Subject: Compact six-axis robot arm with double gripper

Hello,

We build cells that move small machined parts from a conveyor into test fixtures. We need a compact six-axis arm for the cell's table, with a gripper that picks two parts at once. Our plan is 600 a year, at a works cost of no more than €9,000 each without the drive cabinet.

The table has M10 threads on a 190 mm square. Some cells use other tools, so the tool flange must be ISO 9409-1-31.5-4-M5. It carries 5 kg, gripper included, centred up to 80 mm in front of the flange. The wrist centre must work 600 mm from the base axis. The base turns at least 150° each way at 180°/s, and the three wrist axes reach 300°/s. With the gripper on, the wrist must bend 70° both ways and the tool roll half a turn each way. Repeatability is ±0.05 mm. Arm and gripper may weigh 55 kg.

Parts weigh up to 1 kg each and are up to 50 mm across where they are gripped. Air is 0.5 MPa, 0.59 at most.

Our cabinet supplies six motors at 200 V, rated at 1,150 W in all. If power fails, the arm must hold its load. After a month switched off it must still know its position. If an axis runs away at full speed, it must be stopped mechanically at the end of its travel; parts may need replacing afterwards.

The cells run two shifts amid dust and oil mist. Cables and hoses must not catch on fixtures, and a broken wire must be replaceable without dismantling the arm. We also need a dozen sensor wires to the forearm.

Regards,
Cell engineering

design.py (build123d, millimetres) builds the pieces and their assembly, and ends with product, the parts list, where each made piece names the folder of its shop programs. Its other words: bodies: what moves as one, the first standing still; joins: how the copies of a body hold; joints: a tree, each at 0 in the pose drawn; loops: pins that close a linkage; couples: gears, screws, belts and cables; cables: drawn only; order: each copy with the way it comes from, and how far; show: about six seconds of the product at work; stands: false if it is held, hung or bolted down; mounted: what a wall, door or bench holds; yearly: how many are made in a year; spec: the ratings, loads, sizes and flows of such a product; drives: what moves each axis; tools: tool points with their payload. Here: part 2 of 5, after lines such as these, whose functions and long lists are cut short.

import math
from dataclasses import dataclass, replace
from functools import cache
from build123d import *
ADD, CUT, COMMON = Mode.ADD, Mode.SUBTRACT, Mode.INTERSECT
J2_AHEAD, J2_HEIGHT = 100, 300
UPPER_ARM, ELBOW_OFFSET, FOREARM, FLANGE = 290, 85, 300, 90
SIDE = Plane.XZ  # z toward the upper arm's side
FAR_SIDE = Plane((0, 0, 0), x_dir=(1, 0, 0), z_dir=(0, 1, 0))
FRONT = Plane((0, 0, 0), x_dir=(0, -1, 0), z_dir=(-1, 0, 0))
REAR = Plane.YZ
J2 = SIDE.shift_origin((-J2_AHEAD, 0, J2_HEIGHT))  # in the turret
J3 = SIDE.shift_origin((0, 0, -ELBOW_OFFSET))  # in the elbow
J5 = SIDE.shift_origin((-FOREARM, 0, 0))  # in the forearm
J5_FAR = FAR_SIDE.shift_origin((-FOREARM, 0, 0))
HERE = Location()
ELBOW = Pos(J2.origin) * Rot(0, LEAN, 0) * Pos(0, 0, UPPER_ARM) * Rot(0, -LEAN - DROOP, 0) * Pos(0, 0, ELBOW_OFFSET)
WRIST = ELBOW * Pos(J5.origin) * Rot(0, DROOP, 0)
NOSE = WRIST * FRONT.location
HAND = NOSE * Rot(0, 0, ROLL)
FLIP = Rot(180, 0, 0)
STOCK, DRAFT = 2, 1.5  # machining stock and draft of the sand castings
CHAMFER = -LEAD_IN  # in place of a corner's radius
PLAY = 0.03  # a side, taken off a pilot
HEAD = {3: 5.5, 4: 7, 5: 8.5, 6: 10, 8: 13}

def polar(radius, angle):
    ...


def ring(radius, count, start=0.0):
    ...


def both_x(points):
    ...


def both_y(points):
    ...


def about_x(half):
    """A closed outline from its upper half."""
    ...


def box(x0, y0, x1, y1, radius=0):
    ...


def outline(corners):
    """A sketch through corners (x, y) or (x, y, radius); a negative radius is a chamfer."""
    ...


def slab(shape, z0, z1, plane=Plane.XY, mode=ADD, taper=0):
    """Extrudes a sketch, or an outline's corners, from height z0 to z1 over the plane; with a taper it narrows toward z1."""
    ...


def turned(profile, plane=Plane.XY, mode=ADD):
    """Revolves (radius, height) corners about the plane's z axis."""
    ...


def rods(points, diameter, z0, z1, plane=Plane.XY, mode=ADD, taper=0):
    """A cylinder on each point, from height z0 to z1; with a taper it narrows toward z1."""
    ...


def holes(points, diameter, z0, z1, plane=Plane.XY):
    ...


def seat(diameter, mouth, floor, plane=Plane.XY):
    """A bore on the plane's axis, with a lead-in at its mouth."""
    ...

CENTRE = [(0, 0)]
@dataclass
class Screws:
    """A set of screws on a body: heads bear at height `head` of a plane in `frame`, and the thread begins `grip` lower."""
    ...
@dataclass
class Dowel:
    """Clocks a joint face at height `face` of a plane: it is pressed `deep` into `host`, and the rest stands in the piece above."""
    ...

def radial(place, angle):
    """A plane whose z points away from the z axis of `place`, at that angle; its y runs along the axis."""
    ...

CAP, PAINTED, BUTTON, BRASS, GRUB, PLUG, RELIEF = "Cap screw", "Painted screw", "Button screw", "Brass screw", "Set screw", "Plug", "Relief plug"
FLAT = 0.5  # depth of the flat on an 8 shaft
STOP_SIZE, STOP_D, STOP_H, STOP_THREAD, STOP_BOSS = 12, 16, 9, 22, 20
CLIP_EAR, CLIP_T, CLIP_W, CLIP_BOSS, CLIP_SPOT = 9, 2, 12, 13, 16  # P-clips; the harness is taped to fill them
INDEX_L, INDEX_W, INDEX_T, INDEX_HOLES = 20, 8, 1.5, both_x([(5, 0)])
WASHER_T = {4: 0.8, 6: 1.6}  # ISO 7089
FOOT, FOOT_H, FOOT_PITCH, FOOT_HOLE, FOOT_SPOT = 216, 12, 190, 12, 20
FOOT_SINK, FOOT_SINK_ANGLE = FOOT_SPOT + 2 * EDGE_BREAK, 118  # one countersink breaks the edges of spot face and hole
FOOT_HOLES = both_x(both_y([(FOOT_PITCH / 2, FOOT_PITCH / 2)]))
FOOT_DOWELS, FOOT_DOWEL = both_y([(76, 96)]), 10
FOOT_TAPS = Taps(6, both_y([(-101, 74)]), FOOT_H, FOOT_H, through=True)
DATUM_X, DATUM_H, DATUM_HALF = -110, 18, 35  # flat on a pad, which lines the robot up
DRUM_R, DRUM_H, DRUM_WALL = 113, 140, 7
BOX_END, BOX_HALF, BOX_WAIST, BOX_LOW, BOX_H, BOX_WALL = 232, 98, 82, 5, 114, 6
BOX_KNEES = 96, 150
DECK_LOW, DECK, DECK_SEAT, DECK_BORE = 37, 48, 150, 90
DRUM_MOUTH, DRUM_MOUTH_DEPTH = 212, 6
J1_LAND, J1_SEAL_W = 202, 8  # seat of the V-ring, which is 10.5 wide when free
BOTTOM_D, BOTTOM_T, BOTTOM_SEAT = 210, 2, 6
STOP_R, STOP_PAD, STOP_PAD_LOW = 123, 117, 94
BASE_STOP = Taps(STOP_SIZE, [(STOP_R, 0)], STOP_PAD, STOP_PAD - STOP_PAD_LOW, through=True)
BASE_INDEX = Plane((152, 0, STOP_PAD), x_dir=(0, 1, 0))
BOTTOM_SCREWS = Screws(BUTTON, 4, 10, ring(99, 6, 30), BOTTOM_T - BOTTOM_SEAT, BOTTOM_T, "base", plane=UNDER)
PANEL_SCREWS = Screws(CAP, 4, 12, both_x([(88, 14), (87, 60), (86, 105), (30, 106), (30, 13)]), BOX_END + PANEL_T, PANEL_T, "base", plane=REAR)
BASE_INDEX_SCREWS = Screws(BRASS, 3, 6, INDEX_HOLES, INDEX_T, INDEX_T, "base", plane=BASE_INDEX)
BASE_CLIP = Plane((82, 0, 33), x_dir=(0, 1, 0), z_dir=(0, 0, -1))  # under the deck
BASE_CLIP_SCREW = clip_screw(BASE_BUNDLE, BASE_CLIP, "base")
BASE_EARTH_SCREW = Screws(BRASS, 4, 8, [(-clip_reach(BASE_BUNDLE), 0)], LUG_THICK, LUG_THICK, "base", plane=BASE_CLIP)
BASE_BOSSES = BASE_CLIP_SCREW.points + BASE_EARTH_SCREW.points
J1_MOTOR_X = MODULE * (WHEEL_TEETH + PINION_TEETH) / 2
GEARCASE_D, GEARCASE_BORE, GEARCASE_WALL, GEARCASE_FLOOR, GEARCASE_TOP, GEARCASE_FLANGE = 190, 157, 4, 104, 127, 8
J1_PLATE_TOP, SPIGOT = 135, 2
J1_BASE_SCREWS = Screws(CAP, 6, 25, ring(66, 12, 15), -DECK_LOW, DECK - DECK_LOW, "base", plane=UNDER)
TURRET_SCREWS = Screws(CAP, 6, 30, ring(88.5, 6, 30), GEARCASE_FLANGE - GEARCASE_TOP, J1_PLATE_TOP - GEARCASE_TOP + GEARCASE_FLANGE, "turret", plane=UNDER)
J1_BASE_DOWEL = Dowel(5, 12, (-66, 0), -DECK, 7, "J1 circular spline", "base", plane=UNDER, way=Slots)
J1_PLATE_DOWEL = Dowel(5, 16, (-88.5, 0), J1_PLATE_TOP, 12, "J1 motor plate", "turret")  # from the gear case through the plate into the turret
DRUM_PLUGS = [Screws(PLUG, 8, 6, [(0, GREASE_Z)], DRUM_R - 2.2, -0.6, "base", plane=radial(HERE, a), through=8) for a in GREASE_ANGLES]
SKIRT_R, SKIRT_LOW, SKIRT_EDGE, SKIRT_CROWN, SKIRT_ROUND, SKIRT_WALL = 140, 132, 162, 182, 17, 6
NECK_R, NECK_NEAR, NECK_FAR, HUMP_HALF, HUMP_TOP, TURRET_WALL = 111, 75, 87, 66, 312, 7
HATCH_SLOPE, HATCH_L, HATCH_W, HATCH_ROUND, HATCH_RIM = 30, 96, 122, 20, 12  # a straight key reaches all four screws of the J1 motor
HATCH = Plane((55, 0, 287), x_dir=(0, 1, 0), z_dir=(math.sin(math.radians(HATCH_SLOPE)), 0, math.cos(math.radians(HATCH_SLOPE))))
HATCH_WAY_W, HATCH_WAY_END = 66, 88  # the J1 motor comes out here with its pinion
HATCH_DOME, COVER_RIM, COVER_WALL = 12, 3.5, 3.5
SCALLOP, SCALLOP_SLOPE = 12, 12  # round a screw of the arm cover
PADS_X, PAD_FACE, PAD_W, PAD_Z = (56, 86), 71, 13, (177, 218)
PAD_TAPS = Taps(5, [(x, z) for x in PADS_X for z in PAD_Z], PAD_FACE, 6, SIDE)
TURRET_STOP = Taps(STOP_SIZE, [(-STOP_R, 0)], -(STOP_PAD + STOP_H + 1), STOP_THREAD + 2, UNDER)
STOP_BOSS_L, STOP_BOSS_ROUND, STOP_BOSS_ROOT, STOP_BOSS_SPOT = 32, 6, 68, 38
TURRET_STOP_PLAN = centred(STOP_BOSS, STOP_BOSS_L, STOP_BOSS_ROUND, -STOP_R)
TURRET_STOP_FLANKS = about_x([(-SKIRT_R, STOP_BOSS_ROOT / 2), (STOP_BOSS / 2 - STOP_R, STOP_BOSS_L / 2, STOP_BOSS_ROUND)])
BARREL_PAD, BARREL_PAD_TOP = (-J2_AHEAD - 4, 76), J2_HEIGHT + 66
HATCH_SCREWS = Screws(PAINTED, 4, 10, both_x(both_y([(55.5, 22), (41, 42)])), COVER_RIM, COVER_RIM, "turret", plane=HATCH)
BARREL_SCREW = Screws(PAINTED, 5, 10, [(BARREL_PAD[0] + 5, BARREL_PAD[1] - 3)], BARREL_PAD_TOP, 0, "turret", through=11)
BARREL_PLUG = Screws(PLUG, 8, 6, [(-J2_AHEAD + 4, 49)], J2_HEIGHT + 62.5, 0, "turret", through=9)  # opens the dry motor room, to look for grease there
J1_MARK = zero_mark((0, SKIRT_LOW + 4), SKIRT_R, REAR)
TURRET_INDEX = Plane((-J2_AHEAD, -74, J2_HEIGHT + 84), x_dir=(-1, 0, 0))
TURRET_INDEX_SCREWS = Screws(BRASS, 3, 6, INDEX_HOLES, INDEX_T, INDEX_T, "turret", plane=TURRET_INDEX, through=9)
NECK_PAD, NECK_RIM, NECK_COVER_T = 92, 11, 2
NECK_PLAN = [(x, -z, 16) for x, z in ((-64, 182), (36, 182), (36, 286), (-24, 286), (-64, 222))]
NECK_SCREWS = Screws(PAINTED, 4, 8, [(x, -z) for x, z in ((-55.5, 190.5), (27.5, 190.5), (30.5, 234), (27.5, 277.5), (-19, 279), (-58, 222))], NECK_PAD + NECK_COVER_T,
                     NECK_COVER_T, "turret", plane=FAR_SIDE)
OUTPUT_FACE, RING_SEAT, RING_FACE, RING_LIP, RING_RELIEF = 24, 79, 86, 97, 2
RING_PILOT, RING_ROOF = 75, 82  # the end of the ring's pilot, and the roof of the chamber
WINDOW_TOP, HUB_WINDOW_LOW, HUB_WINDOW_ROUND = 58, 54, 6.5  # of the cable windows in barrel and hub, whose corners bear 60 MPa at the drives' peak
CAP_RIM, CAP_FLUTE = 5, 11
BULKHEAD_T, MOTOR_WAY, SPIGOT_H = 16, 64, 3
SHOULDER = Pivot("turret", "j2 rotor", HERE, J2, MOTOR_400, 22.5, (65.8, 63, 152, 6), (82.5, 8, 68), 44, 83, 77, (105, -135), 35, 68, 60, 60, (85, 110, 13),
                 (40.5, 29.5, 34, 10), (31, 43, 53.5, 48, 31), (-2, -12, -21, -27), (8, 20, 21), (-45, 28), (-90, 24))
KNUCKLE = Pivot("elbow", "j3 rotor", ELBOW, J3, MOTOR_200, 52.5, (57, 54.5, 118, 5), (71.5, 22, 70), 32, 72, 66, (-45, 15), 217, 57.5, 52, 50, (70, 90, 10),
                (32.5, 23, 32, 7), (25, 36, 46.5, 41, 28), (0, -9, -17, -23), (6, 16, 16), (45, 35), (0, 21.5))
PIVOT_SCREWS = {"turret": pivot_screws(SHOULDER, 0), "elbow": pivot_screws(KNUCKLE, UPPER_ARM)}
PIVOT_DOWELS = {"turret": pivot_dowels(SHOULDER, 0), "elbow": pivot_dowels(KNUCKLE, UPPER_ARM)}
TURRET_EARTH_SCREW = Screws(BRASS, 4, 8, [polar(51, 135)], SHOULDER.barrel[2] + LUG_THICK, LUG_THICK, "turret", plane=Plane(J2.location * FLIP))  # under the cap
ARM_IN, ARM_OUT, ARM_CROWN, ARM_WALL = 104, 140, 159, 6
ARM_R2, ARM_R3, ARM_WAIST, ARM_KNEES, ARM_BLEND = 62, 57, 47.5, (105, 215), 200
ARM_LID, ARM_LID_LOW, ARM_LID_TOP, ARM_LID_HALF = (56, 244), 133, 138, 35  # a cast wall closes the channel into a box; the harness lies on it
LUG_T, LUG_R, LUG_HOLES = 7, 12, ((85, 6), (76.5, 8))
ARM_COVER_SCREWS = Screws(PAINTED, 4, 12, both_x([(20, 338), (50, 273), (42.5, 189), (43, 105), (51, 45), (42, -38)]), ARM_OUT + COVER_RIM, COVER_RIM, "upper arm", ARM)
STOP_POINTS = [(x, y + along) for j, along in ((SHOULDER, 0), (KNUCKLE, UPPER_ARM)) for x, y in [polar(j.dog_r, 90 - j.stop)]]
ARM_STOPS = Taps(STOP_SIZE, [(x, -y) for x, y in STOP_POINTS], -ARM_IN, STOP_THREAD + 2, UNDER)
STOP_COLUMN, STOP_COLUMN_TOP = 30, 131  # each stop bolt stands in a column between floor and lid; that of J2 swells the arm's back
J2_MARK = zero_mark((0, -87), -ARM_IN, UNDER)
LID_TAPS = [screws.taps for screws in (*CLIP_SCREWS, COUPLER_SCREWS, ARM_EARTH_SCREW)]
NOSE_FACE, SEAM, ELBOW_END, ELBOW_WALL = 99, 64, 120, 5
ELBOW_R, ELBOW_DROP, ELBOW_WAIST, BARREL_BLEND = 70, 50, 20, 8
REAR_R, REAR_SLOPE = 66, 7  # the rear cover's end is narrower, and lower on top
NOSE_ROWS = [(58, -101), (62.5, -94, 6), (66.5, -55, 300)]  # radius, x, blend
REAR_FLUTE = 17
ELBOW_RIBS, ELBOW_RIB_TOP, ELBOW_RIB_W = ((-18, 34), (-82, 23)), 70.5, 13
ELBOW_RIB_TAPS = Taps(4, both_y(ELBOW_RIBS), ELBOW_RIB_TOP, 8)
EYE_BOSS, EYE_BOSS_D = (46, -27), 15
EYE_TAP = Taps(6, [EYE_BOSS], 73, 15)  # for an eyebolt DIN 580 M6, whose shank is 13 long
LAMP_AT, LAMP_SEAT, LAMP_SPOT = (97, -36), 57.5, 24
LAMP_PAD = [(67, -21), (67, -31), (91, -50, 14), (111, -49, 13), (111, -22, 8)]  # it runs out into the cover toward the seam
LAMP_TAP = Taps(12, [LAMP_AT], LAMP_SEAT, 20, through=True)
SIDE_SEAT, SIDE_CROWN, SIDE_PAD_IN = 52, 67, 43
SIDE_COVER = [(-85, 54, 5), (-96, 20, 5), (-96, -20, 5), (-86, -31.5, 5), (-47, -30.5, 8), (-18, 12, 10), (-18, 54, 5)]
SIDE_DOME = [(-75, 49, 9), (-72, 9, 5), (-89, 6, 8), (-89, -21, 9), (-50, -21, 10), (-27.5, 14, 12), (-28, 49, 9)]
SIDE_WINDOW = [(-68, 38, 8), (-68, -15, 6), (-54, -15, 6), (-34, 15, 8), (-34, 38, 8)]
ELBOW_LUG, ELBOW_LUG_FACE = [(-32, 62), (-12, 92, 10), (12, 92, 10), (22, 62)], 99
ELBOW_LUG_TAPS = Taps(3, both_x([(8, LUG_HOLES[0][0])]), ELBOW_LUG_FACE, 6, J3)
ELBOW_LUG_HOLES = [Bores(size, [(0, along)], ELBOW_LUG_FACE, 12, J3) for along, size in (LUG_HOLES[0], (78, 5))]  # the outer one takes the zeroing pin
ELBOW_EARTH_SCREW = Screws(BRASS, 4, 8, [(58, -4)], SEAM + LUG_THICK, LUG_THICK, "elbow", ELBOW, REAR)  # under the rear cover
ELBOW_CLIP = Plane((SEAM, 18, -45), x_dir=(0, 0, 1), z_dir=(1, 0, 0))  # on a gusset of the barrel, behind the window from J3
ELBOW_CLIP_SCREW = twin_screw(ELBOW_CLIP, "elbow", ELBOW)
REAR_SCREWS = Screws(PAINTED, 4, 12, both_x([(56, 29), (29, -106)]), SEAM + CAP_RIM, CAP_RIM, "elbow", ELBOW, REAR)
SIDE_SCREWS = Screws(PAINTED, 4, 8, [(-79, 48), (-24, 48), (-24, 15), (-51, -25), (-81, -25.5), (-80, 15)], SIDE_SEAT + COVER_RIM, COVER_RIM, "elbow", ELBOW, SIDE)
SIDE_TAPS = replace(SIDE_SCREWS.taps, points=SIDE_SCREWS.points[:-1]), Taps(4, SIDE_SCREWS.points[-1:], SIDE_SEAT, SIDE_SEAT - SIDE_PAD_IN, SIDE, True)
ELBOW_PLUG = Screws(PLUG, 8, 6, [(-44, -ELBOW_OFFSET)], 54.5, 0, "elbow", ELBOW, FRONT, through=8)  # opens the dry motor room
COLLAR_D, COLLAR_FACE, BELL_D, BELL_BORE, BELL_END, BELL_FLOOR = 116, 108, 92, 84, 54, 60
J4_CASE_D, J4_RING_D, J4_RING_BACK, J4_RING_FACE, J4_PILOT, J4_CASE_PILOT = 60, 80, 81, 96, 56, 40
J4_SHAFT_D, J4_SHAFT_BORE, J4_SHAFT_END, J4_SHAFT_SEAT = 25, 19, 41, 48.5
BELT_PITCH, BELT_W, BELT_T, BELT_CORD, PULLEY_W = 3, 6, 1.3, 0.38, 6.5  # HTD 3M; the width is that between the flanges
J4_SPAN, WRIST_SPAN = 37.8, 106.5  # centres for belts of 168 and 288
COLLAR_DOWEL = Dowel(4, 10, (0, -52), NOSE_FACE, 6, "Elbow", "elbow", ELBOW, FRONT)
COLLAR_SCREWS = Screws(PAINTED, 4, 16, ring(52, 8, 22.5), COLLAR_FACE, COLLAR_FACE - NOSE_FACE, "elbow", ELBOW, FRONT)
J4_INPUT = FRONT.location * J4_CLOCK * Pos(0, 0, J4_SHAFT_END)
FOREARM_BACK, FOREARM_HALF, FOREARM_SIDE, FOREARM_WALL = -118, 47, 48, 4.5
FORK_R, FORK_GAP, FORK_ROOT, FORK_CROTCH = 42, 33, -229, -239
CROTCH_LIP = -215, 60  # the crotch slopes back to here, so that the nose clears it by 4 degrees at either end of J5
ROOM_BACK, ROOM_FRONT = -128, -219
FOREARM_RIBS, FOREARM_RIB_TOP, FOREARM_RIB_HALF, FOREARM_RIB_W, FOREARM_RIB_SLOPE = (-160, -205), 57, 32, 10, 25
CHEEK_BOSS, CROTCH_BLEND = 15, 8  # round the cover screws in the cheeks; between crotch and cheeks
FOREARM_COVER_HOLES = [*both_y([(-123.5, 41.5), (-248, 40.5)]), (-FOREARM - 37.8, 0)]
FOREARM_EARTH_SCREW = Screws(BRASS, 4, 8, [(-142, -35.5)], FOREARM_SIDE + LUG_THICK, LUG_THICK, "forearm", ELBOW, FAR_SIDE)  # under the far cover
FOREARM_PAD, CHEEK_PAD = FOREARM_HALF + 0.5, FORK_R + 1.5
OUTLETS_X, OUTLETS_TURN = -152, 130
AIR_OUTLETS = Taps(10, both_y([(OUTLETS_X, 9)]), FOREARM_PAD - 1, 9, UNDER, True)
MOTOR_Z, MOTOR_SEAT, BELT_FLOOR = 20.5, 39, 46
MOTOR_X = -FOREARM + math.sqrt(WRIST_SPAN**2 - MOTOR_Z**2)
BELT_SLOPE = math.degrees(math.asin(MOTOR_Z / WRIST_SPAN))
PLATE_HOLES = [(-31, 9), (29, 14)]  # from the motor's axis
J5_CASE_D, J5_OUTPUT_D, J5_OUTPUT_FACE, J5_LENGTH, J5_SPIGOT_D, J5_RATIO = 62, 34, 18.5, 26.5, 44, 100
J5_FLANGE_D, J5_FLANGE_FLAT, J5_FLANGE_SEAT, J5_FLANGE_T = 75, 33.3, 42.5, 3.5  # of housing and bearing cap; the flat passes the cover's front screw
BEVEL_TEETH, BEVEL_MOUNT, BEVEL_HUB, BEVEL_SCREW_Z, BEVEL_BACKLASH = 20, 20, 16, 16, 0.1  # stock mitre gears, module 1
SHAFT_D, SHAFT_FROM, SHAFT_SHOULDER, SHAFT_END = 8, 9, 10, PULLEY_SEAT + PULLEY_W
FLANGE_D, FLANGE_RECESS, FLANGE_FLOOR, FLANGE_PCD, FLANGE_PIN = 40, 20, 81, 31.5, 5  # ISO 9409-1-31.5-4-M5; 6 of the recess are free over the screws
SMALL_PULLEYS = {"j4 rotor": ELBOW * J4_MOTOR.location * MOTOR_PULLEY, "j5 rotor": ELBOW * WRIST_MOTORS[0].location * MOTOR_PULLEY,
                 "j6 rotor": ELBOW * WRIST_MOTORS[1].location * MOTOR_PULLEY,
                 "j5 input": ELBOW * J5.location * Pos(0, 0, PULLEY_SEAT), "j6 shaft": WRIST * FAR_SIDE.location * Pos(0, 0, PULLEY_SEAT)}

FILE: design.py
MITRE_GEARS = {"j6 shaft": WRIST * FAR_SIDE.location, "j6 input": NOSE * Rot(0, 0, 180 / BEVEL_TEETH)}
PULLEY_SCREWS = {body: Screws(GRUB, 3, 4, [(0, PULLEY_W / 2)], SHAFT_D / 2 - FLAT + 4, 0, body, place, REAR, through=4) for body, place in SMALL_PULLEYS.items()}
J4_PULLEY_SCREW = Screws(GRUB, 3, 4, [(0, PULLEY_W / 2)], J4_SHAFT_D / 2 - FLAT + 4, 0, "j4 input", ELBOW * J4_INPUT, REAR, through=4)
MITRE_SCREWS = {body: Screws(GRUB, 3, 4, [(0, BEVEL_SCREW_Z)], SHAFT_D / 2 - FLAT + 4, 0, body, place, REAR, through=4) for body, place in MITRE_GEARS.items()}

# ------------------------------------------------------------------ hand: z along J6, x toward the near gripper
HAND_BACK, HAND_FACE, HAND_HALF, HAND_HIGH, HAND_END_HIGH = 88, 101, 106, 29, 25
GRIPPER_X, ROD_D, STROKE = 69, 12, 15
CYLINDER_D, CYLINDER_BORE, CYLINDER_L, CYLINDER_HEAD = 61, 38, 40, 12
FINGER_PIVOT, YOKE_BACK, YOKE_T, YOKE_HALF, YOKE_PIN = 146, 112.5, 13, 43, 37
JAW_W, BLADE_W, SLOT_W, FORK_W = 12, 6, 6.4, 18
BRACKET_H, BRACKET_GAP, BRACKET_T, BRACKET_FOOT, BRACKET_OUT, BRACKET_END, BRACKET_SCREW = 25, 6.3, 5, 115, 33, 157, 21
FINGER_PIN, LINK_W, PIN_HOLE, PIVOT_HOLE = (9, 33), 10, 4.1, 5.1
LINK_L = round(math.dist(FINGER_PIN, (FINGER_PIVOT - YOKE_BACK - YOKE_T / 2, YOKE_PIN)), 1)
CLOSED = (0, 11)  # degrees by which the near and the far gripper stand closed
# Fingers, from their pivot: x to the rear, y up.
BLACK_FINGER = [(-71, 40.5, 1), (-73, 35.5, 1), (-69, 33, 1), (-61, 36, 3.5), (-58, 26.5), (-50, 16.5, 1), (-34, 19.5, 2.5), (-24, 1.5, 3), (-17, -1, 3), (-9, -1, 3),
                (-4, -7.5, 4), (7.5, -7, 6), (8, 10, 10), (18, 36, 5), (2, 44.5, 2)]
BLACK_EAR = [(3, 47), (-9, 19), (25, 13), (25, 47)]
BLACK_SLOT = [(-4, 44), (13.5, 11.5), (25, 11.5), (25, 47), (-4, 47)]
WHITE_FINGER = [(-72, -34, 1), (-69, -42, 1), (8, -43, 6), (19, -36, 5), (8, -11, 10), (7.5, 7.5, 6), (-16, 8, 4), (-34, -17, 2.5), (-52, -16, 2), (-57, -30),
                (-60, -37, 3.5), (-68, -32.5, 1)]
WHITE_STEP = [(-17, 14), (-15, -16, 10), (0, -25, 10), (2, -48), (26, -48), (26, 14)]
WHITE_WEB = [(-68, -46), (-56, -29), (-6, -29), (0, -46)]
HAND_SCREWS = Screws(CAP, 5, 10, ring(FLANGE_PCD / 2, 4, 45), HAND_FACE - 6, HAND_FACE - 6 - FLANGE, "flange", HAND)
CYLINDER_SCREWS = Screws(CAP, 4, 16, both_x(both_y([(GRIPPER_X, 22)])), HAND_FACE - 4.5, HAND_FACE - 4.5 - HAND_BACK, "flange", HAND)
BRACKET_SCREWS = Screws(CAP, 5, 20, both_x([(GRIPPER_X + BRACKET_SCREW, 0), (GRIPPER_X - BRACKET_SCREW, 0)]), BRACKET_FOOT - 5, BRACKET_FOOT - 5 - HAND_FACE, "flange",
                        HAND, through=HAND_FACE - HAND_BACK)
HAND_DOWEL = Dowel(FLANGE_PIN, 10, (0, FLANGE_PCD / 2), FLANGE, 5, "Tool flange", "flange", HAND)
ROD_HOLE, YOKE_SLOT = 14, 30
ROD_END, YOKE_SEAT, YOKE_BELLY = 104.5, 13, (9, 17)  # the yoke is deepest behind the brackets, where it bends most
YOKE_RELIEF, YOKE_RELIEF_HALF = 4, 15  # room for the hubs of the fingers at the end of the stroke
PORTS, PORT_TURNS = (HAND_BACK - 6, HAND_BACK - CYLINDER_L + 6), (0, 42)  # air ports of a cylinder, and how its elbows are swivelled
TEES = [HAND * Pos(9, 61, 88) * Rot(0, -28, 0) * Rot(90, 0, 0), HAND * Pos(2, 72, 72) * Rot(-70, 0, 0)]


@dataclass
class Gripper:
    """A cylinder pushes a yoke, whose two links swing the fingers shut about one pivot."""
    name: str
    side: int
    closed: float

    def __post_init__(self):
        self.frame = HAND * Pos(self.side * GRIPPER_X, 0, 0)
        self.pivot = self.frame * Plane((0, 0, FINGER_PIVOT), x_dir=(0, 0, -1), z_dir=(1, 0, 0)).location
        pin = (Rot(0, 0, self.closed) * Pos(*FINGER_PIN)).position
        swing = math.degrees(math.asin((YOKE_PIN - pin.Y) / LINK_L))
        behind = pin.X + polar(LINK_L, swing)[0]
        self.stroke = FINGER_PIVOT - behind - YOKE_BACK - YOKE_T / 2
        self.slide = self.frame * Pos(0, 0, self.stroke)
        self.fingers = [self.pivot * Rot(0, 0, way * self.closed) for way in (1, -1)]
        self.finger_pins = [self.pivot * Pos(pin.X, way * pin.Y) for way in (1, -1)]
        self.yoke_pins = [self.pivot * Pos(behind, way * YOKE_PIN) for way in (1, -1)]
        self.links = [place * Rot(0, 0, way * swing) for place, way in zip(self.finger_pins, (1, -1))]
        self.yoke, self.jaws, self.bars = f"{self.name} yoke", [f"{self.name} {c} finger" for c in ("black", "white")], [f"{self.name} {c} link" for c in ("upper", "lower")]
        outward = HERE if self.side > 0 else FLIP
        self.rod_screw = Screws(CAP, 4, 20, CENTRE, ROD_END + YOKE_SEAT, YOKE_SEAT, self.yoke, self.slide)
        self.pivot_screw = Screws(CAP, 5, 30, CENTRE, BRACKET_GAP + BRACKET_T, 2 * (BRACKET_GAP + BRACKET_T), "flange", self.pivot * outward)
        washers = WASHER_T[4], WASHER_T[4], 0, 0  # on both sides of each finger
        self.pins = [Screws(CAP, 4, 20, CENTRE, JAW_W / 2 + washer, JAW_W + 2 * washer, body, place * outward)
                     for body, place, washer in zip([*self.jaws, self.yoke, self.yoke], [*self.finger_pins, *self.yoke_pins], washers)]
        self.washers = [place * outward * side * Pos(0, 0, JAW_W / 2) for place in self.finger_pins for side in (HERE, FLIP)]


GRIPPERS = [Gripper("near", 1, CLOSED[0]), Gripper("far", -1, CLOSED[1])]


# ================================================================== castings
# Each has a skin (with its machining stock), a room (what the core leaves free), and the cuts that finish it.
def box_plan(inset, end):
    waist, half = BOX_WAIST - inset, BOX_HALF - inset
    return about_x([(40, waist), (BOX_KNEES[0], waist, 30), (BOX_KNEES[1], half, 20), (end, half)])


@cache
def base_skin():
    with BuildPart() as foot:
        for end in (FOOT_H + 6, -STOCK):
            slab(box(-FOOT / 2, -FOOT / 2, FOOT / 2, FOOT / 2, 10), BOX_LOW, end, taper=2)
            slab(about_x([(DATUM_X + 6, DATUM_HALF + 6), (DATUM_X - STOCK, DATUM_HALF - STOCK)]), BOX_LOW, end, taper=2)
        turned([(DRUM_R - 2, FOOT_H + 6), (DRUM_R - 0.2, FOOT_H, 4), (FOOT, FOOT_H), (FOOT, FOOT_H + 6)], mode=CUT)
    with BuildPart() as part:
        slab(box_plan(0, BOX_END + STOCK + 2), BOX_LOW, BOX_H, taper=1)
        fillet([e for e in part.edges().group_by(Axis.Z)[-1] if abs(e.center().Y) > 1], 5)
        turned([(0, -STOCK), (DRUM_R - 0.2, -STOCK), (DRUM_R, BOX_LOW), (DRUM_R - 2.4, DRUM_H + STOCK), (0, DRUM_H + STOCK)])
        add(foot.part)
        slab(box(DRUM_R - 10, -14, BASE_INDEX.origin.X + 8, 14, 4), BOX_H - 1, STOP_PAD + STOCK, taper=5)
        turned([(0, DECK + STOCK), (DRUM_R - DRUM_WALL - 3, DECK + STOCK, 6), (DRUM_R - DRUM_WALL - 1.2, DRUM_H + STOCK), (0, DRUM_H + STOCK)], mode=CUT)
    return part.part


@cache
def base_room():
    """Under the deck and inside the rear box"""
    with BuildPart() as part:
        slab(box_plan(BOX_WALL + 2, BOX_END + 10), BOX_LOW + BOX_WALL, BOX_H - BOX_WALL)
        rods(CENTRE, 2 * DRUM_R, DECK_LOW - STOCK, BOX_H, mode=CUT)
        slab(box(0, -16, BASE_INDEX.origin.X + 8, 16, 6), STOP_PAD_LOW, BOX_H, mode=CUT)
        rods(CENTRE, 2 * (DRUM_R - DRUM_WALL), -10, DECK_LOW - STOCK)
        rods(CENTRE, DECK_BORE - 2 * STOCK, 0, DECK + STOCK)
        rods(BOTTOM_SCREWS.points, 17, BOTTOM_SEAT - STOCK, DECK_LOW, mode=CUT)
        rods(BASE_BOSSES, CLIP_BOSS, BASE_CLIP.origin.Z - DECK_LOW, STOCK, BASE_CLIP, CUT, taper=3)
        rods(PANEL_SCREWS.points, 14, BOX_END - 16, BOX_END + 10, REAR, CUT)
    return part.part


DECK_SPOT = 12


def make_base():
    with BuildPart() as part:
        add(base_skin())
        add(base_room(), mode=CUT)
        slab(box(-150, -150, BOX_END, 150), 0, DRUM_H, mode=COMMON)
        slab(box(-150, -50, DATUM_X, 50), 0, DATUM_H, mode=CUT)
        slab(box(DRUM_R + 1, -20, BOX_END, 20), STOP_PAD, DRUM_H, mode=CUT)
        holes(CENTRE, DECK_SEAT, DECK, DRUM_H)
        holes(CENTRE, BOTTOM_D + 1, 0, BOTTOM_SEAT)
        holes(CENTRE, DRUM_MOUTH, DRUM_H - DRUM_MOUTH_DEPTH, DRUM_H)
        seat(DECK_BORE, DECK, DECK_LOW - STOCK)
        holes(BASE_BOSSES, CLIP_SPOT, 0, STOCK, BASE_CLIP)
        holes(FOOT_HOLES, FOOT_HOLE, 0, FOOT_H)
        holes(FOOT_HOLES, FOOT_SPOT, FOOT_H - STOCK, FOOT_H)
        for x, y in FOOT_HOLES:
            turned([(0, 0), (0, -FOOT_SINK / 2 / math.tan(math.radians(FOOT_SINK_ANGLE / 2))), (FOOT_SINK / 2, 0)], Plane((x, y, FOOT_H)), CUT)
        holes(FOOT_DOWELS, FOOT_DOWEL, 0, FOOT_H)
        holes(J1_BASE_SCREWS.points, DECK_SPOT, DECK_LOW - STOCK, DECK_LOW)
        J1_BASE_SCREWS.clear()
        for taps in (FOOT_TAPS, BASE_STOP, BOTTOM_SCREWS.taps, PANEL_SCREWS.taps, BASE_INDEX_SCREWS.taps, BASE_CLIP_SCREW.taps, BASE_EARTH_SCREW.taps,
                     J1_BASE_DOWEL.upper, *[plug.taps for plug in DRUM_PLUGS]):
            taps.cut()
    return part.part


def barrel_profile(j, inset=0.0):
    """The motor barrel of J2 or J3, which swells in an S to the stop ring."""
    middle, end, length, _ = j.barrel
    flare, start, stop = j.flare
    third, reach = (stop - start) / 5, STOCK + (10 if inset else 0)
    return [(0, -length - reach), (end - inset, -length - reach), (middle - inset, 0), (middle - inset, start + third, 40 + inset),
            (flare - inset, stop - third, 32 - inset), (flare - inset, RING_SEAT + reach), (0, RING_SEAT + reach)]


@cache
def barrel_skin(name):
    j = PIVOTS[name]
    with BuildPart() as part:
        turned(barrel_profile(j), j.plane)
    return part.part


def barrel_room(j):
    """Hollows the barrel: motor room, bulkhead with a square way for the motor, and the chamber in which the harness rolls"""
    screws, face = PIVOT_SCREWS[j.body], j.levels[3]
    pilot, chamber, swell = j.reducer[2] - STOCK, j.mouth_r - STOCK, j.flare[1] + 18
    with BuildPart() as part:
        turned(barrel_profile(j, j.barrel[3]), j.plane)
        rods(CENTRE, 200, face - BULKHEAD_T, face + STOCK, j.plane, CUT)
        turned([(pilot, face), (100, face), (100, swell), (chamber, swell), (chamber, face + 9), (pilot, face + 9)], j.plane, CUT)
        slab(box(-MOTOR_WAY / 2, -MOTOR_WAY / 2, MOTOR_WAY / 2, MOTOR_WAY / 2, 6), face - BULKHEAD_T, face + STOCK, screws["ring"].plane)
        for x, y in screws["ring"].points:
            slab(Pos(x * 1.08, y * 1.08) * Rot(0, 0, math.degrees(math.atan2(y, x))) * outline(box(-j.bolt_r * 0.08 - 7.5, -7, 8, 7, 6.5)), RING_SEAT - 16, RING_SEAT + 12,
                 screws["ring"].plane, CUT)
        turned(box(chamber, RING_PILOT - 4, 100, RING_SEAT + 14), j.plane, CUT)
        rods(screws["cap"].points, 14, j.barrel[2] - 15, j.barrel[2] + 12, screws["cap"].plane, CUT)
    return part.part


def cable_window(j):
    """A sector through the chamber's wall."""
    angle, half = j.window
    return [polar(j.mouth_r + r, angle + way * half) for r, way in ((-4, 1), (32, 1), (32, 0), (32, -1), (-4, -1))]


def machine_barrel(j):
    screws, face = PIVOT_SCREWS[j.body], j.levels[3]
    holes(CENTRE, 2 * (j.ring_r + RING_RELIEF), RING_SEAT, RING_SEAT + 30, j.plane)
    holes(CENTRE, 2 * j.barrel[0] + 4, -j.barrel[2], -j.barrel[2] - 5, j.plane)
    seat(2 * j.mouth_r, RING_SEAT, j.levels[0], j.plane)
    holes(CENTRE, 2 * j.reducer[2], face, RING_SEAT, j.plane)
    for name in ("reducer", "ring", "cap", "exhaust"):
        screws[name].taps.cut()
    PIVOT_DOWELS[j.body]["drive"].lower.cut()


PIVOTS = {"turret": SHOULDER, "elbow": KNUCKLE}
SEAL_LAND_TOP, PLUG_SPOT = DRUM_H + J1_SEAL_W, 14


def neck_plan(inset):
    """Round in front and behind, flat at the sides."""
    with BuildSketch() as plan:
        Circle(NECK_R - inset)
        add(outline([(-130, inset - NECK_NEAR), (-50, inset - NECK_NEAR, 100), (25, inset - HUMP_HALF, 100), (130, inset - HUMP_HALF),
                     (130, HUMP_HALF - inset), (35, HUMP_HALF - inset, 100), (-50, NECK_FAR - inset, 60), (-130, NECK_FAR - inset)]), mode=COMMON)
        fillet([v for v in plan.vertices() if abs(math.hypot(v.X, v.Y) - NECK_R + inset) < 0.01 and abs(v.Y) > 10], 24 - inset)
    return plan.sketch


def neck(inset, low):
    """Neck and hump, with the sloping seat of the hatch."""
    with BuildPart() as part:
        slab(neck_plan(inset), low, HUMP_TOP)
        slab([(-130, HUMP_TOP + 5), (-130, J2_HEIGHT - 20), (-J2_AHEAD, J2_HEIGHT), (-J2_AHEAD, HUMP_TOP + 5)], -100, 100, SIDE, CUT)
        slab([(-100, HUMP_TOP - inset - 3), (0, HUMP_TOP - inset), (100, HUMP_TOP - inset - 3), (100, 330), (-100, 330)], -130, 130, REAR, CUT)
        slab(box(-100, -100, 100, 100), -HATCH_RIM if inset else STOCK, 60, HATCH, CUT)
    return part.part


def hatch_plan(inset=0.0):
    return box(inset - HATCH_W / 2, inset - HATCH_L / 2, HATCH_W / 2 - inset, HATCH_L / 2 - inset, max(HATCH_ROUND - inset, 6))


def neck_opening(inset):
    return offset(outline(NECK_PLAN), -inset, mode=Mode.PRIVATE)


@cache
def turret_skin():
    with BuildPart() as part:
        turned([(0, SKIRT_LOW - STOCK), (SKIRT_R, SKIRT_LOW - STOCK), (SKIRT_R, SKIRT_EDGE, SKIRT_ROUND), (0, SKIRT_CROWN)])
        add(neck(0, SKIRT_EDGE))
        fillet(part.edges(Select.NEW), 12)
        add(barrel_skin("turret"))
        fillet(part.edges(Select.NEW), 5)
        for x in PADS_X:
            slab(box(x - PAD_W / 2, PAD_Z[0] - 12, x + PAD_W / 2, PAD_Z[1] + PAD_W / 2, PAD_W / 2 - 0.6), PAD_FACE, HUMP_HALF - 22, SIDE, taper=-1)
        slab(box(BARREL_PAD[0] - 11, BARREL_PAD[1] - 10, BARREL_PAD[0] + 11, BARREL_PAD[1] + 10, 2), J2_HEIGHT + 55, BARREL_PAD_TOP)
        slab(box(-INDEX_L / 2 - 1, -5.5, INDEX_L / 2 + 1, RING_SEAT + STOCK + TURRET_INDEX.origin.Y), -6, 0, TURRET_INDEX)
        slab(NECK_PLAN, NECK_PAD + STOCK, HUMP_HALF - 5, FAR_SIDE, taper=-1)
        holes(BARREL_PLUG.points, PLUG_SPOT, BARREL_PLUG.head, BARREL_PAD_TOP + 5)
        slab(TURRET_STOP_PLAN, SKIRT_LOW, -TURRET_STOP.top - STOCK)
    return part.part

@cache
def turret_room():
    """Under the skirt, inside neck, hump and barrel, and the window from the neck into the J2 chamber"""
    j = SHOULDER
    with BuildPart() as part:
        add(neck(TURRET_WALL, SKIRT_EDGE + 4))
        turned([(r, min(max(z, j.levels[3] - BULKHEAD_T), RING_SEAT), *rest) for r, z, *rest in barrel_profile(j)], j.plane, CUT)
        add(barrel_room(j))
        slab(cable_window(j), j.liner_seat, WINDOW_TOP, J2)
        slab(neck_opening(NECK_RIM), HUMP_HALF - 12, NECK_PAD + STOCK + 8, FAR_SIDE)
        slab(hatch_plan(HATCH_RIM), -HATCH_RIM - 2, STOCK + 8, HATCH)
        slab(box(J1_MOTOR_X, -HATCH_WAY_W / 2, HATCH_WAY_END, HATCH_WAY_W / 2, 4), 240, 275)
        slab(box(-72, -48, 0, 48, 25), SKIRT_LOW + 10, SKIRT_EDGE + 5)
        rods(CENTRE, GEARCASE_BORE, SKIRT_LOW - 10, SKIRT_EDGE - 2)
        rods(CENTRE, 2 * (HUMP_HALF - TURRET_WALL), SKIRT_LOW, SKIRT_EDGE + 5)
        slab(box(0, -35, J1_MOTOR_X + 35, 35, 8), SKIRT_LOW - 10, SKIRT_EDGE + 5)
        turned([(J1_LAND / 2 + STOCK, SKIRT_LOW - 10), (SKIRT_R - SKIRT_WALL, SKIRT_LOW - 10), (SKIRT_R - SKIRT_WALL, SKIRT_EDGE - SKIRT_WALL, SKIRT_ROUND - SKIRT_WALL),
                (J1_LAND / 2 + STOCK, SKIRT_EDGE - 3, 5)])
        slab(TURRET_STOP_FLANKS, SKIRT_LOW - STOCK, SKIRT_EDGE, mode=CUT)
        slab(TURRET_STOP_PLAN, SKIRT_LOW, -TURRET_STOP.top - STOCK, mode=CUT)
        slab(box(-J2_AHEAD - 9, 38, -J2_AHEAD + 13, 84, 6), J2_HEIGHT + 55, J2_HEIGHT + 70, mode=CUT)
        rods(TURRET_EARTH_SCREW.points, 15, j.barrel[2] - 15, j.barrel[2] + 12, TURRET_EARTH_SCREW.plane, CUT)
    return part.part


def make_turret():
    with BuildPart() as part:
        add(turret_skin())
        add(turret_room(), mode=CUT)
        machine_barrel(SHOULDER)
        slab(box(-100, -100, 100, HATCH_L / 2 + 20), 0, STOCK + 1, HATCH, CUT)
        slab(neck_opening(-1), NECK_PAD, NECK_PAD + STOCK, FAR_SIDE, CUT)
        holes(CENTRE, J1_LAND + 10, SKIRT_LOW - 5, SKIRT_LOW)
        turned([(J1_LAND / 2, SKIRT_LOW), (J1_LAND / 2 + 10, SKIRT_LOW), (J1_LAND / 2 + 10, SEAL_LAND_TOP), (J1_LAND / 2, SEAL_LAND_TOP)], mode=CUT)
        seat(GEARCASE_D, SKIRT_LOW, J1_PLATE_TOP)
        holes(TURRET_STOP.points, STOP_BOSS_SPOT, -TURRET_STOP.top, -TURRET_STOP.top - 5)
        for taps in (TURRET_SCREWS.taps, TURRET_STOP, HATCH_SCREWS.taps, PAD_TAPS, BARREL_SCREW.taps, BARREL_PLUG.taps, TURRET_INDEX_SCREWS.taps,
                     TURRET_EARTH_SCREW.taps, NECK_SCREWS.taps, J1_PLATE_DOWEL.upper, J1_MARK):
            taps.cut()
    return part.part


def domed(rim, foot, crown, slope, seat_z, edge, scallops=()):
    """A cast cover: a flat rim, and on it a hollow dome that rises from the outline `foot(inset)` and gives way to the screws at `scallops`."""
    inset, low = COVER_WALL / math.cos(math.radians(slope)), seat_z + COVER_RIM - 0.5
    with BuildPart() as dome:
        slab(foot(0), low, crown, taper=slope)
        fillet(dome.edges().group_by(Axis.Z)[-1], edge)
        if scallops:
            rods(scallops, SCALLOP, low, crown, mode=CUT, taper=-SCALLOP_SLOPE)
    with BuildPart() as room:
        slab(foot(inset), low, crown - COVER_WALL, taper=slope)
        slab(foot(inset - 0.2), seat_z - STOCK, low, taper=2.3)
        if scallops:
            rods(scallops, SCALLOP + COVER_WALL + 1, seat_z - STOCK, crown, mode=CUT, taper=-SCALLOP_SLOPE)
    with BuildPart() as part:
        slab(rim, seat_z - STOCK, seat_z + COVER_RIM, taper=DRAFT)
        add(dome.part)
        add(room.part, mode=CUT)
    return part.part


SPOT = 10  # spot face of a cover screw


def finished_cover(casting, screws, frame=HERE, spot=SPOT):
    plane = Plane(frame.inverse() * screws.plane.location)
    with BuildPart() as part:
        add(casting)
        split(bisect_by=plane.offset(screws.head - screws.grip))
        holes(screws.points, spot, screws.head, screws.head + 60, plane)
        screws.clear(frame)
    return part.part


def hatch_cover_casting():
    return domed(hatch_plan(), lambda inset: hatch_plan(8 + inset), HATCH_DOME, 25, 0, 3)


def make_hatch_cover():
    return finished_cover(hatch_cover_casting(), HATCH_SCREWS, HATCH.location)


def cap_casting(j):
    """The cap of a motor barrel, with a flute for each screw."""
    r, screws = j.barrel[1], PIVOT_SCREWS[j.body]["cap"]
    with BuildPart() as room:
        turned([(0, -STOCK), (r - 4.5, -STOCK), (r - 9.5, j.cap - 4, 5), (0, j.cap - 4)])
        for k in range(len(screws.points)):
            slab(Rot(0, 0, 90 * k) * outline(box(r - 17, -10.5, r + 12, 10.5, 9)), j.cap, -STOCK, mode=CUT, taper=DRAFT)
        turned([(0, -STOCK), (r - 11.5, -STOCK), (r - 16.5, CAP_RIM), (0, CAP_RIM)])  # clears the corners of the brake
    with BuildPart() as part:
        turned([(0, -STOCK), (r, -STOCK), (r - 5.5, j.cap, 8), (0, j.cap)])
        add(room.part, mode=CUT)
        for k in range(len(screws.points)):
            slab(Rot(0, 0, 90 * k) * outline(box(r - 6.5 - CAP_FLUTE / 2, -CAP_FLUTE / 2, r + 12, CAP_FLUTE / 2, 5)), CAP_RIM, j.cap + 1, mode=CUT, taper=-DRAFT)
    return part.part


def cap_place(j):
    return j.plane.location * FLIP * Pos(0, 0, j.barrel[2])


def make_shoulder_cap():
    return finished_cover(cap_casting(SHOULDER), PIVOT_SCREWS["turret"]["cap"], cap_place(SHOULDER), 8)


def make_elbow_cap():
    return finished_cover(cap_casting(KNUCKLE), PIVOT_SCREWS["elbow"]["cap"], cap_place(KNUCKLE), 8)


def arm_plan(inset=0.0):
    """The dog-bone: two ends that taper into a parallel waist."""
    def tangent(radius, reach):
        return polar(radius - inset, math.degrees(math.atan2(reach, ARM_WAIST) - math.acos(radius / math.hypot(reach, ARM_WAIST))))

    (x2, y2), (x3, y3) = tangent(ARM_R2, ARM_KNEES[0]), tangent(ARM_R3, UPPER_ARM - ARM_KNEES[1])
    knees = [ARM_KNEES[0] - inset * math.tan(math.atan2(y2, x2) / 2), ARM_KNEES[1] + inset * math.tan(math.atan2(y3, x3) / 2)]
    with BuildSketch() as plan:
        with BuildLine():
            for side in (1, -1):
                FilletPolyline((side * x2, y2), *[(side * (ARM_WAIST - inset), y) for y in knees], (side * x3, UPPER_ARM - y3), radius=ARM_BLEND + inset)
            ThreePointArc((x2, y2), (0, inset - ARM_R2), (-x2, y2))
            ThreePointArc((x3, UPPER_ARM - y3), (0, UPPER_ARM + ARM_R3 - inset), (-x3, UPPER_ARM - y3))
        make_face()
    return plan.sketch


ARM_HUBS = [(SHOULDER, Plane.XY), (KNUCKLE, Plane((0, UPPER_ARM, 0)))]


@cache
def upper_arm_casting():
    floor = ARM_IN + ARM_WALL
    with BuildPart() as room:
        slab(arm_plan(ARM_WALL), ARM_OUT + STOCK, floor, taper=DRAFT)
        fillet(room.edges().group_by(Axis.Z)[0], 3)
        rods(ARM_COVER_SCREWS.points, 13, floor - 1, ARM_OUT + STOCK, mode=CUT, taper=DRAFT)
        slab(box(-60, ARM_LID[0], 60, ARM_LID[1]), ARM_LID_LOW, ARM_LID_TOP + 1.5, mode=CUT)
        rods(STOP_POINTS, STOP_COLUMN, floor - 1, ARM_LID_LOW + 1, mode=CUT)
    with BuildPart() as part:
        slab(arm_plan(), ARM_OUT + STOCK, ARM_IN, taper=1)
        fillet(part.edges().group_by(Axis.Z)[0], 2.5)
        slab([(-42, UPPER_ARM + 34), (0, UPPER_ARM + 108, LUG_R + 2), (42, UPPER_ARM + 34)], ARM_IN + LUG_T, ARM_IN, taper=DRAFT)
        turned([(0, ARM_IN + 0.5), (STOP_COLUMN / 2, ARM_IN + 0.5, 2), (STOP_COLUMN / 2 + 0.5, STOP_COLUMN_TOP, 4), (0, STOP_COLUMN_TOP)], Plane((*STOP_POINTS[0], 0)))
        rods(STOP_POINTS, STOP_D + 1, ARM_IN + 3, ARM_IN - STOCK, taper=3)
        for j, plane in ARM_HUBS:
            end = OUTPUT_FACE - SPIGOT_H - STOCK
            turned([(0, end), (j.hub[0] + STOCK, end), (j.bearing[0] / 2 + STOCK + 0.3, ARM_IN + 1), (0, ARM_IN + 1)], plane)
        add(room.part, mode=CUT)
        for j, plane in ARM_HUBS:
            _, inner, hub_floor, _ = j.hub
            turned([(0, hub_floor + STOCK), (inner, hub_floor + STOCK, 1), (inner + 1, RING_LIP - 2, 8), (inner + 11, floor + 0.5), (0, floor + 0.5)], plane, CUT)
    return part.part


def hub_recess(j):
    return 2 * j.output[2] + HEAD[j.output[0]] + 1.5


def hub_window(j, plane):
    """The outline of the window through a hub's wall, the plane that it lies in, and the height at which it is through."""
    angle, half = j.hub_window
    return box(-half, HUB_WINDOW_LOW, half, RING_ROOF, HUB_WINDOW_ROUND), radial(plane.location, angle), math.floor(math.sqrt(j.hub[1]**2 - half**2)) - 1


HUB_FILLET = 1


def make_upper_arm():
    with BuildPart() as part:
        add(upper_arm_casting())
        split(bisect_by=Plane.XY.offset(ARM_OUT), keep=Keep.BOTTOM)
        for j, plane in ARM_HUBS:
            outer, _, floor, spigot = j.hub
            (land, step), end = j.land, OUTPUT_FACE - SPIGOT_H
            turned([(0, end), (spigot - PLAY, end, CHAMFER), (spigot - PLAY, OUTPUT_FACE), (outer, OUTPUT_FACE), (outer, step, HUB_FILLET), (land, step, CHAMFER),
                    (land, ARM_IN), (land + 5, ARM_IN), (land + 5, end - 5), (0, end - 5)], plane, CUT)
            holes(CENTRE, hub_recess(j), floor, floor + 10, plane)
            window, side, through = hub_window(j, plane)
            slab(window, through, land, side, CUT)
            PIVOT_DOWELS[j.body]["output"].upper.cut()
            PIVOT_SCREWS[j.body]["output"].clear()
            PIVOT_SCREWS[j.body]["plug"].taps.cut()
        for along, diameter in LUG_HOLES:
            holes([(0, UPPER_ARM + along)], diameter, ARM_IN, ARM_IN + LUG_T)
        slab(box(-ARM_LID_HALF, ARM_LID[0], ARM_LID_HALF, ARM_LID[1]), ARM_LID_TOP, ARM_OUT, mode=CUT)
        holes(STOP_POINTS, STOP_BOSS, ARM_IN - STOCK, ARM_IN)
        for taps in (ARM_COVER_SCREWS.taps, ARM_STOPS, *LID_TAPS, J2_MARK):
            taps.cut()
    return part.part


def arm_cover_casting():
    return domed(arm_plan(), lambda inset: arm_plan(6 + inset), ARM_CROWN, 42, ARM_OUT, 5, ARM_COVER_SCREWS.points)


def make_arm_cover():
    return finished_cover(arm_cover_casting(), ARM_COVER_SCREWS)


def elbow_section(wall=0.0):
    """Across the elbow's body: round about J4, and drawn down past J3."""
    with BuildSketch() as section:
        with Locations((0, -ELBOW_DROP / 2)):
            SlotCenterToCenter(ELBOW_DROP, 2 * (ELBOW_R - wall), rotation=90)
    return section.sketch


def elbow_body(wall=0.0):
    """The tapering nose, the belly under it and the parallel body behind them. Outside, the barrel of J3 blends into the nose."""
    r = ELBOW_R - wall
    belly = [(0, wall - 42), (r - 44, wall - 42, 12), (r - 0.5, -14, 55 - wall), (r - 0.5, ELBOW_WAIST), (0, ELBOW_WAIST)]
    with BuildPart() as part:
        turned([(0, NOSE_ROWS[0][1]), *[(row[0] - wall, *row[1:]) for row in NOSE_ROWS], (r, ELBOW_WAIST), (0, ELBOW_WAIST)], REAR)
        if not wall:
            add(barrel_skin("elbow"))
            fillet([e for e in part.edges(Select.NEW) if e.center().X < ELBOW_WAIST - 0.5], BARREL_BLEND)
        slab(elbow_section(wall), ELBOW_WAIST, SEAM + STOCK, REAR)
        with BuildPart():
            revolve(Plane((0, 0, -ELBOW_DROP), x_dir=(0, -1, 0), z_dir=(0, 0, 1)) * outline(belly), Axis((0, 0, -ELBOW_DROP), (1, 0, 0)), 180)
            slab(about_x([(x, y, *blend) for y, x, *blend in belly[1:-1]]), -ELBOW_DROP, 0)
    return part.part


@cache
def elbow_skin():
    with BuildPart() as part:
        add(elbow_body())
        for x, y in ELBOW_RIBS:
            half = ELBOW_RIB_W / 2
            slab(about_x([(x - half, y + half, half - 1), (x + half, y + half, half - 1)]), ELBOW_RIB_TOP + STOCK, 40, taper=-3)
            fillet(part.edges(Select.NEW), 3)
        rods([EYE_BOSS], EYE_BOSS_D + 1, 50, EYE_TAP.top + STOCK, taper=2)
        fillet(part.edges(Select.NEW), 3)
        slab([(-120, 70), (-120, -45), (-52, -45, 12), (-14, 11, 12), (-14, 70)], SIDE_SEAT - 1, 75, SIDE, CUT, taper=-20)
        add(barrel_skin("elbow"))
        slab(SIDE_COVER, SIDE_SEAT + STOCK, 0, SIDE, taper=-1)
        slab(ELBOW_LUG, 40, ELBOW_LUG_FACE + STOCK, J3, taper=1)
    return part.part


@cache
def elbow_room():
    """Inside nose, body and barrel, with the windows to the side cover and into the J3 chamber"""
    j = KNUCKLE
    with BuildPart() as part:
        add(elbow_body(ELBOW_WALL))
        slab(box(-80, -130, 80, 80), NOSE_FACE - 15, NOSE_FACE + 5, FRONT, CUT)
        slab([(-110, 70), (-110, -50), (-46, -50), (-4, 9), (-4, 70)], SIDE_PAD_IN, 80, SIDE, CUT)
        rods(CENTRE, BELL_D + 4, BELL_END - 8, NOSE_FACE - 8, FRONT)
        rods(CENTRE, BELL_D - 2 * STOCK, BELL_END, NOSE_FACE + 10, FRONT)
        slab(SIDE_WINDOW, SIDE_PAD_IN - 12, SIDE_SEAT + 10, SIDE)
        slab(elbow_section(ELBOW_WALL), SEAM, SEAM + 12, REAR)
        turned([(r, min(max(z, j.levels[3] - BULKHEAD_T), RING_SEAT), *rest) for r, z, *rest in barrel_profile(j)], j.plane, CUT)
        add(barrel_room(j))
        slab(cable_window(j), j.liner_seat, WINDOW_TOP, J3)
        _, y, z = ELBOW_CLIP.origin
        slab([(30, z + 6), (SEAM + STOCK, z + 6, 1), (SEAM + STOCK, z - 8, 1), (52, z - 28)], -y - CLIP_BOSS / 2, -y + CLIP_BOSS / 2, SIDE, CUT)
        slab(box(-80, -160, -52, -20), SEAM - 4, SEAM + 15, REAR, CUT)
        rods(REAR_SCREWS.points, 15, SEAM - 15, SEAM + 15, REAR, CUT)
        y, z = ELBOW_EARTH_SCREW.points[0]
        slab(box(y - 7.5, z - 7.5, ELBOW_R + 7.5, z + 7.5, 7), SEAM - 15, SEAM + 15, REAR, CUT)  # joined to the wall in its full width, so that it is fed
        rods([EYE_BOSS], EYE_BOSS_D, EYE_TAP.top - EYE_TAP.drilled - 4, 80, mode=CUT)
        rods(ELBOW_PLUG.points, 18, ELBOW_PLUG.head - 7.5, ELBOW_PLUG.head + 1, FRONT, CUT)
    return part.part


def make_elbow():
    with BuildPart() as part:
        add(elbow_skin())
        add(elbow_room(), mode=CUT)
        machine_barrel(KNUCKLE)
        slab(box(-80, -80, 80, 80), NOSE_FACE, NOSE_FACE + 5, FRONT, CUT)
        slab(box(-ELBOW_R - 2, -150, 75, 80), SEAM, SEAM + 12, REAR, CUT)
        seat(BELL_D, NOSE_FACE, NOSE_FACE - 10, FRONT)
        slab(offset(outline(SIDE_COVER), 0.2, mode=Mode.PRIVATE), SIDE_SEAT, SIDE_SEAT + STOCK + 1, SIDE, CUT)
        slab(box(-100, -50, -8, 50), ELBOW_RIB_TOP, 80, mode=CUT)
        holes([EYE_BOSS], 20, EYE_TAP.top, 80)
        slab(box(-40, 60, 40, 100), ELBOW_LUG_FACE, ELBOW_LUG_FACE + 3, J3, CUT)
        holes(ELBOW_PLUG.points, PLUG_SPOT, ELBOW_PLUG.head, ELBOW_PLUG.head + 5, FRONT)
        for taps in (COLLAR_SCREWS.taps, REAR_SCREWS.taps, *SIDE_TAPS, ELBOW_RIB_TAPS, EYE_TAP, ELBOW_LUG_TAPS, *ELBOW_LUG_HOLES, ELBOW_PLUG.taps,
                     ELBOW_EARTH_SCREW.taps, ELBOW_CLIP_SCREW.taps, COLLAR_DOWEL.lower):
            taps.cut()
    return part.part


def side_cover_casting():
    with BuildPart() as dome:
        slab(SIDE_DOME, SIDE_SEAT + COVER_RIM - 0.5, SIDE_CROWN, taper=20)
        fillet(dome.edges().group_by(Axis.Z)[-1], 4.5)
    with BuildPart() as part:
        slab(SIDE_COVER, SIDE_SEAT - STOCK, SIDE_SEAT + COVER_RIM, taper=DRAFT)
        add(dome.part)
        slab(SIDE_WINDOW, SIDE_SEAT - STOCK, SIDE_CROWN - COVER_WALL, mode=CUT, taper=10)
    return part.part


def make_side_cover():
    return finished_cover(side_cover_casting(), SIDE_SCREWS, SIDE.location)


def rear_cover_body(wall):
    sections = [(SEAM - STOCK, ELBOW_R - wall, 0), (ELBOW_END - wall, REAR_R - wall, REAR_SLOPE)]
    with BuildPart() as part:
        for x, radius, lower in sections:
            with BuildSketch(REAR.offset(x)):
                with Locations((0, -(ELBOW_DROP + lower) / 2)):
                    SlotCenterToCenter(ELBOW_DROP - lower, 2 * radius, rotation=90)
        loft(ruled=True)
        fillet(part.edges().group_by(Axis.X)[-1], 8 - wall)
    return part.part


@cache
def rear_cover_casting():
    with BuildPart() as room:
        add(rear_cover_body(4.2))
        rods(REAR_SCREWS.points, REAR_FLUTE + 12, ELBOW_END, SEAM - STOCK, REAR, CUT, taper=DRAFT)
        slab(box(LAMP_AT[1] - 11, LAMP_SEAT - 14, LAMP_AT[1] + 11, 80, 4), ELBOW_END, LAMP_AT[0] - 11, REAR, CUT, taper=DRAFT)
    with BuildPart() as pad:
        slab(LAMP_PAD, LAMP_SEAT + 1.5, 30, taper=-6)
        fillet(pad.edges().group_by(Axis.Z)[-1], 1.5)
    with BuildPart() as part:
        add(rear_cover_body(0))
        add(pad.part)
        fillet(part.edges(Select.NEW), 3)
        add(room.part, mode=CUT)
        for y, z in REAR_SCREWS.points:
            out = math.degrees(math.atan2(z if z > 0 else min(z + ELBOW_DROP, 0), y))
            slab(Pos(y, z) * Rot(0, 0, out) * outline(box(-5.5, -REAR_FLUTE / 2, 30, REAR_FLUTE / 2, 5)), SEAM + CAP_RIM, ELBOW_END + 1, REAR, CUT, taper=-DRAFT)
    return part.part


def make_rear_cover():
    with BuildPart() as part:
        add(finished_cover(rear_cover_casting(), REAR_SCREWS, spot=8))
        holes([LAMP_AT], LAMP_SPOT, LAMP_SEAT, LAMP_SEAT + 12)
        LAMP_TAP.cut()
    return part.part


def forearm_plan(inset=0.0):
    """Seen from the side: parallel behind, tapering to the round of the fork."""
    reach = FORK_ROOT + FOREARM
    x, z = polar(FORK_R - inset, math.degrees(math.atan2(FOREARM_HALF, reach) + math.acos(FORK_R / math.hypot(reach, FOREARM_HALF))))
    half = FOREARM_HALF - inset
    with BuildSketch() as plan:
        with BuildLine():
            Polyline((x - FOREARM, z), (FORK_ROOT, half), (FOREARM_BACK - inset, half), (FOREARM_BACK - inset, -half), (FORK_ROOT, -half), (x - FOREARM, -z))
            ThreePointArc((x - FOREARM, z), (inset - FORK_R - FOREARM, 0), (x - FOREARM, -z))
        make_face()
    return plan.sketch


def fork_gap():
    return about_x([(-360, 60), CROTCH_LIP, (FORK_CROTCH, 26, 20)])


@cache
def forearm_rib():
    """The half of a rib on the near side: its flanks and its round end slope, and all of it draws sideways."""
    half, end = FOREARM_RIB_W / 2, -FOREARM_RIB_HALF
    with BuildPart() as part:
        slab([(-half, 9), (0.8 - half, end, half - 1.2), (half - 0.8, end, half - 1.2), (half, 9)], FOREARM_RIB_TOP + STOCK, FOREARM_HALF - 2, taper=-FOREARM_RIB_SLOPE)
        slab(box(-20, FOREARM_HALF - 5, 20, FOREARM_RIB_TOP + STOCK), 0, FOREARM_SIDE, SIDE, COMMON, DRAFT)
    return part.part


@cache
def forearm_skin():
    inner = FOREARM_HALF - FOREARM_WALL
    with BuildPart() as room:
        slab(about_x([(ROOM_BACK, inner - 0.8, 6), (ROOM_FRONT, inner - 0.8, 2), (ROOM_FRONT, 20, 3), (FORK_CROTCH + 7, 14, 3)]), 0, FOREARM_SIDE + STOCK, SIDE, taper=-1)
        mirror(about=SIDE)
        x, z = MOTOR_X + PLATE_HOLES[1][0], MOTOR_Z + PLATE_HOLES[1][1]
        for side in (SIDE, FAR_SIDE):
            slab(box(x - 6.5, z - 6.5, x + 6.5, FOREARM_HALF + 6, 6), 0, MOTOR_SEAT + STOCK, side, CUT, taper=1)
        x, z = FOREARM_EARTH_SCREW.points[0]
        slab(box(x - 6.5, -FOREARM_HALF - 6, x + 6.5, z + 6.5, 6), 0, FOREARM_SIDE + STOCK, FAR_SIDE, CUT, taper=1)
    with BuildPart() as part:
        slab(forearm_plan(-0.8), 0, FOREARM_SIDE + STOCK, SIDE, taper=1)
        for x in FOREARM_RIBS:
            add(Pos(x, 0) * forearm_rib())
            fillet([e for e in part.edges(Select.NEW) if e.center().Y < -1], 3)
        rods(FOREARM_COVER_HOLES[2:4], CHEEK_BOSS, 0, FOREARM_SIDE + STOCK, SIDE, taper=1)
        slab(box(FOREARM_BACK - 12, FOREARM_HALF - 1, FOREARM_BACK, FOREARM_PAD + STOCK), 0, 13, SIDE, taper=DRAFT)
        slab(box(OUTLETS_X - 10, -AIR_OUTLETS.top - STOCK, OUTLETS_X + 10, 1 - FOREARM_HALF), 0, 40, SIDE, taper=1)
        mirror(about=SIDE)
        slab(box(-FOREARM - 11, -CHEEK_PAD - STOCK, -FOREARM + 11, 4 - FORK_R), 0, FORK_GAP + 10, FAR_SIDE, taper=1)
        rods(CENTRE, J4_RING_D + 2 * STOCK, J4_RING_FACE - STOCK - 1, -FOREARM_BACK + 1, FRONT)
        slab(about_x([(STOCK + 1 - J4_RING_FACE, 0), (STOCK - J4_RING_FACE, 50), (-80, 50)]), -50, 50, mode=CUT)
        add(room.part, mode=CUT)
    return part.part


@cache
def forearm_room():
    """Between the cheeks of the fork."""
    with BuildPart() as part:
        slab(fork_gap(), -FORK_GAP, FORK_GAP, SIDE)
        fillet([e for e in part.edges() if abs(e.center().Y) > 1 and e.center().X > FORK_CROTCH - 1], CROTCH_BLEND)
        for side in (J5, J5_FAR):
            rods(CENTRE, J5_CASE_D - 2 * STOCK, 0, FOREARM_SIDE + STOCK, side)
    return part.part


J4_RECESS, SEAL_LAND_END, OUTLET_SPOT = 112, 114, 16
PLATE_POCKET = box(-40.5, -28, 42, 21, 5)


def flange_plan(play=0.0):
    """The round of the J5 housing and of the bearing cap, with its flat toward the front."""
    with BuildSketch() as plan:
        Circle(J5_FLANGE_D / 2 + play)
        add(outline(box(-J5_FLANGE_FLAT - play, -50, 50, 50)), mode=COMMON)
        fillet([v for v in plan.vertices() if v.X < 0], 6 + play)
    return plan.sketch


def belt_way():
    return Rot(0, 0, BELT_SLOPE) * outline(box(20, -16, WRIST_SPAN - 24, 16, 5))
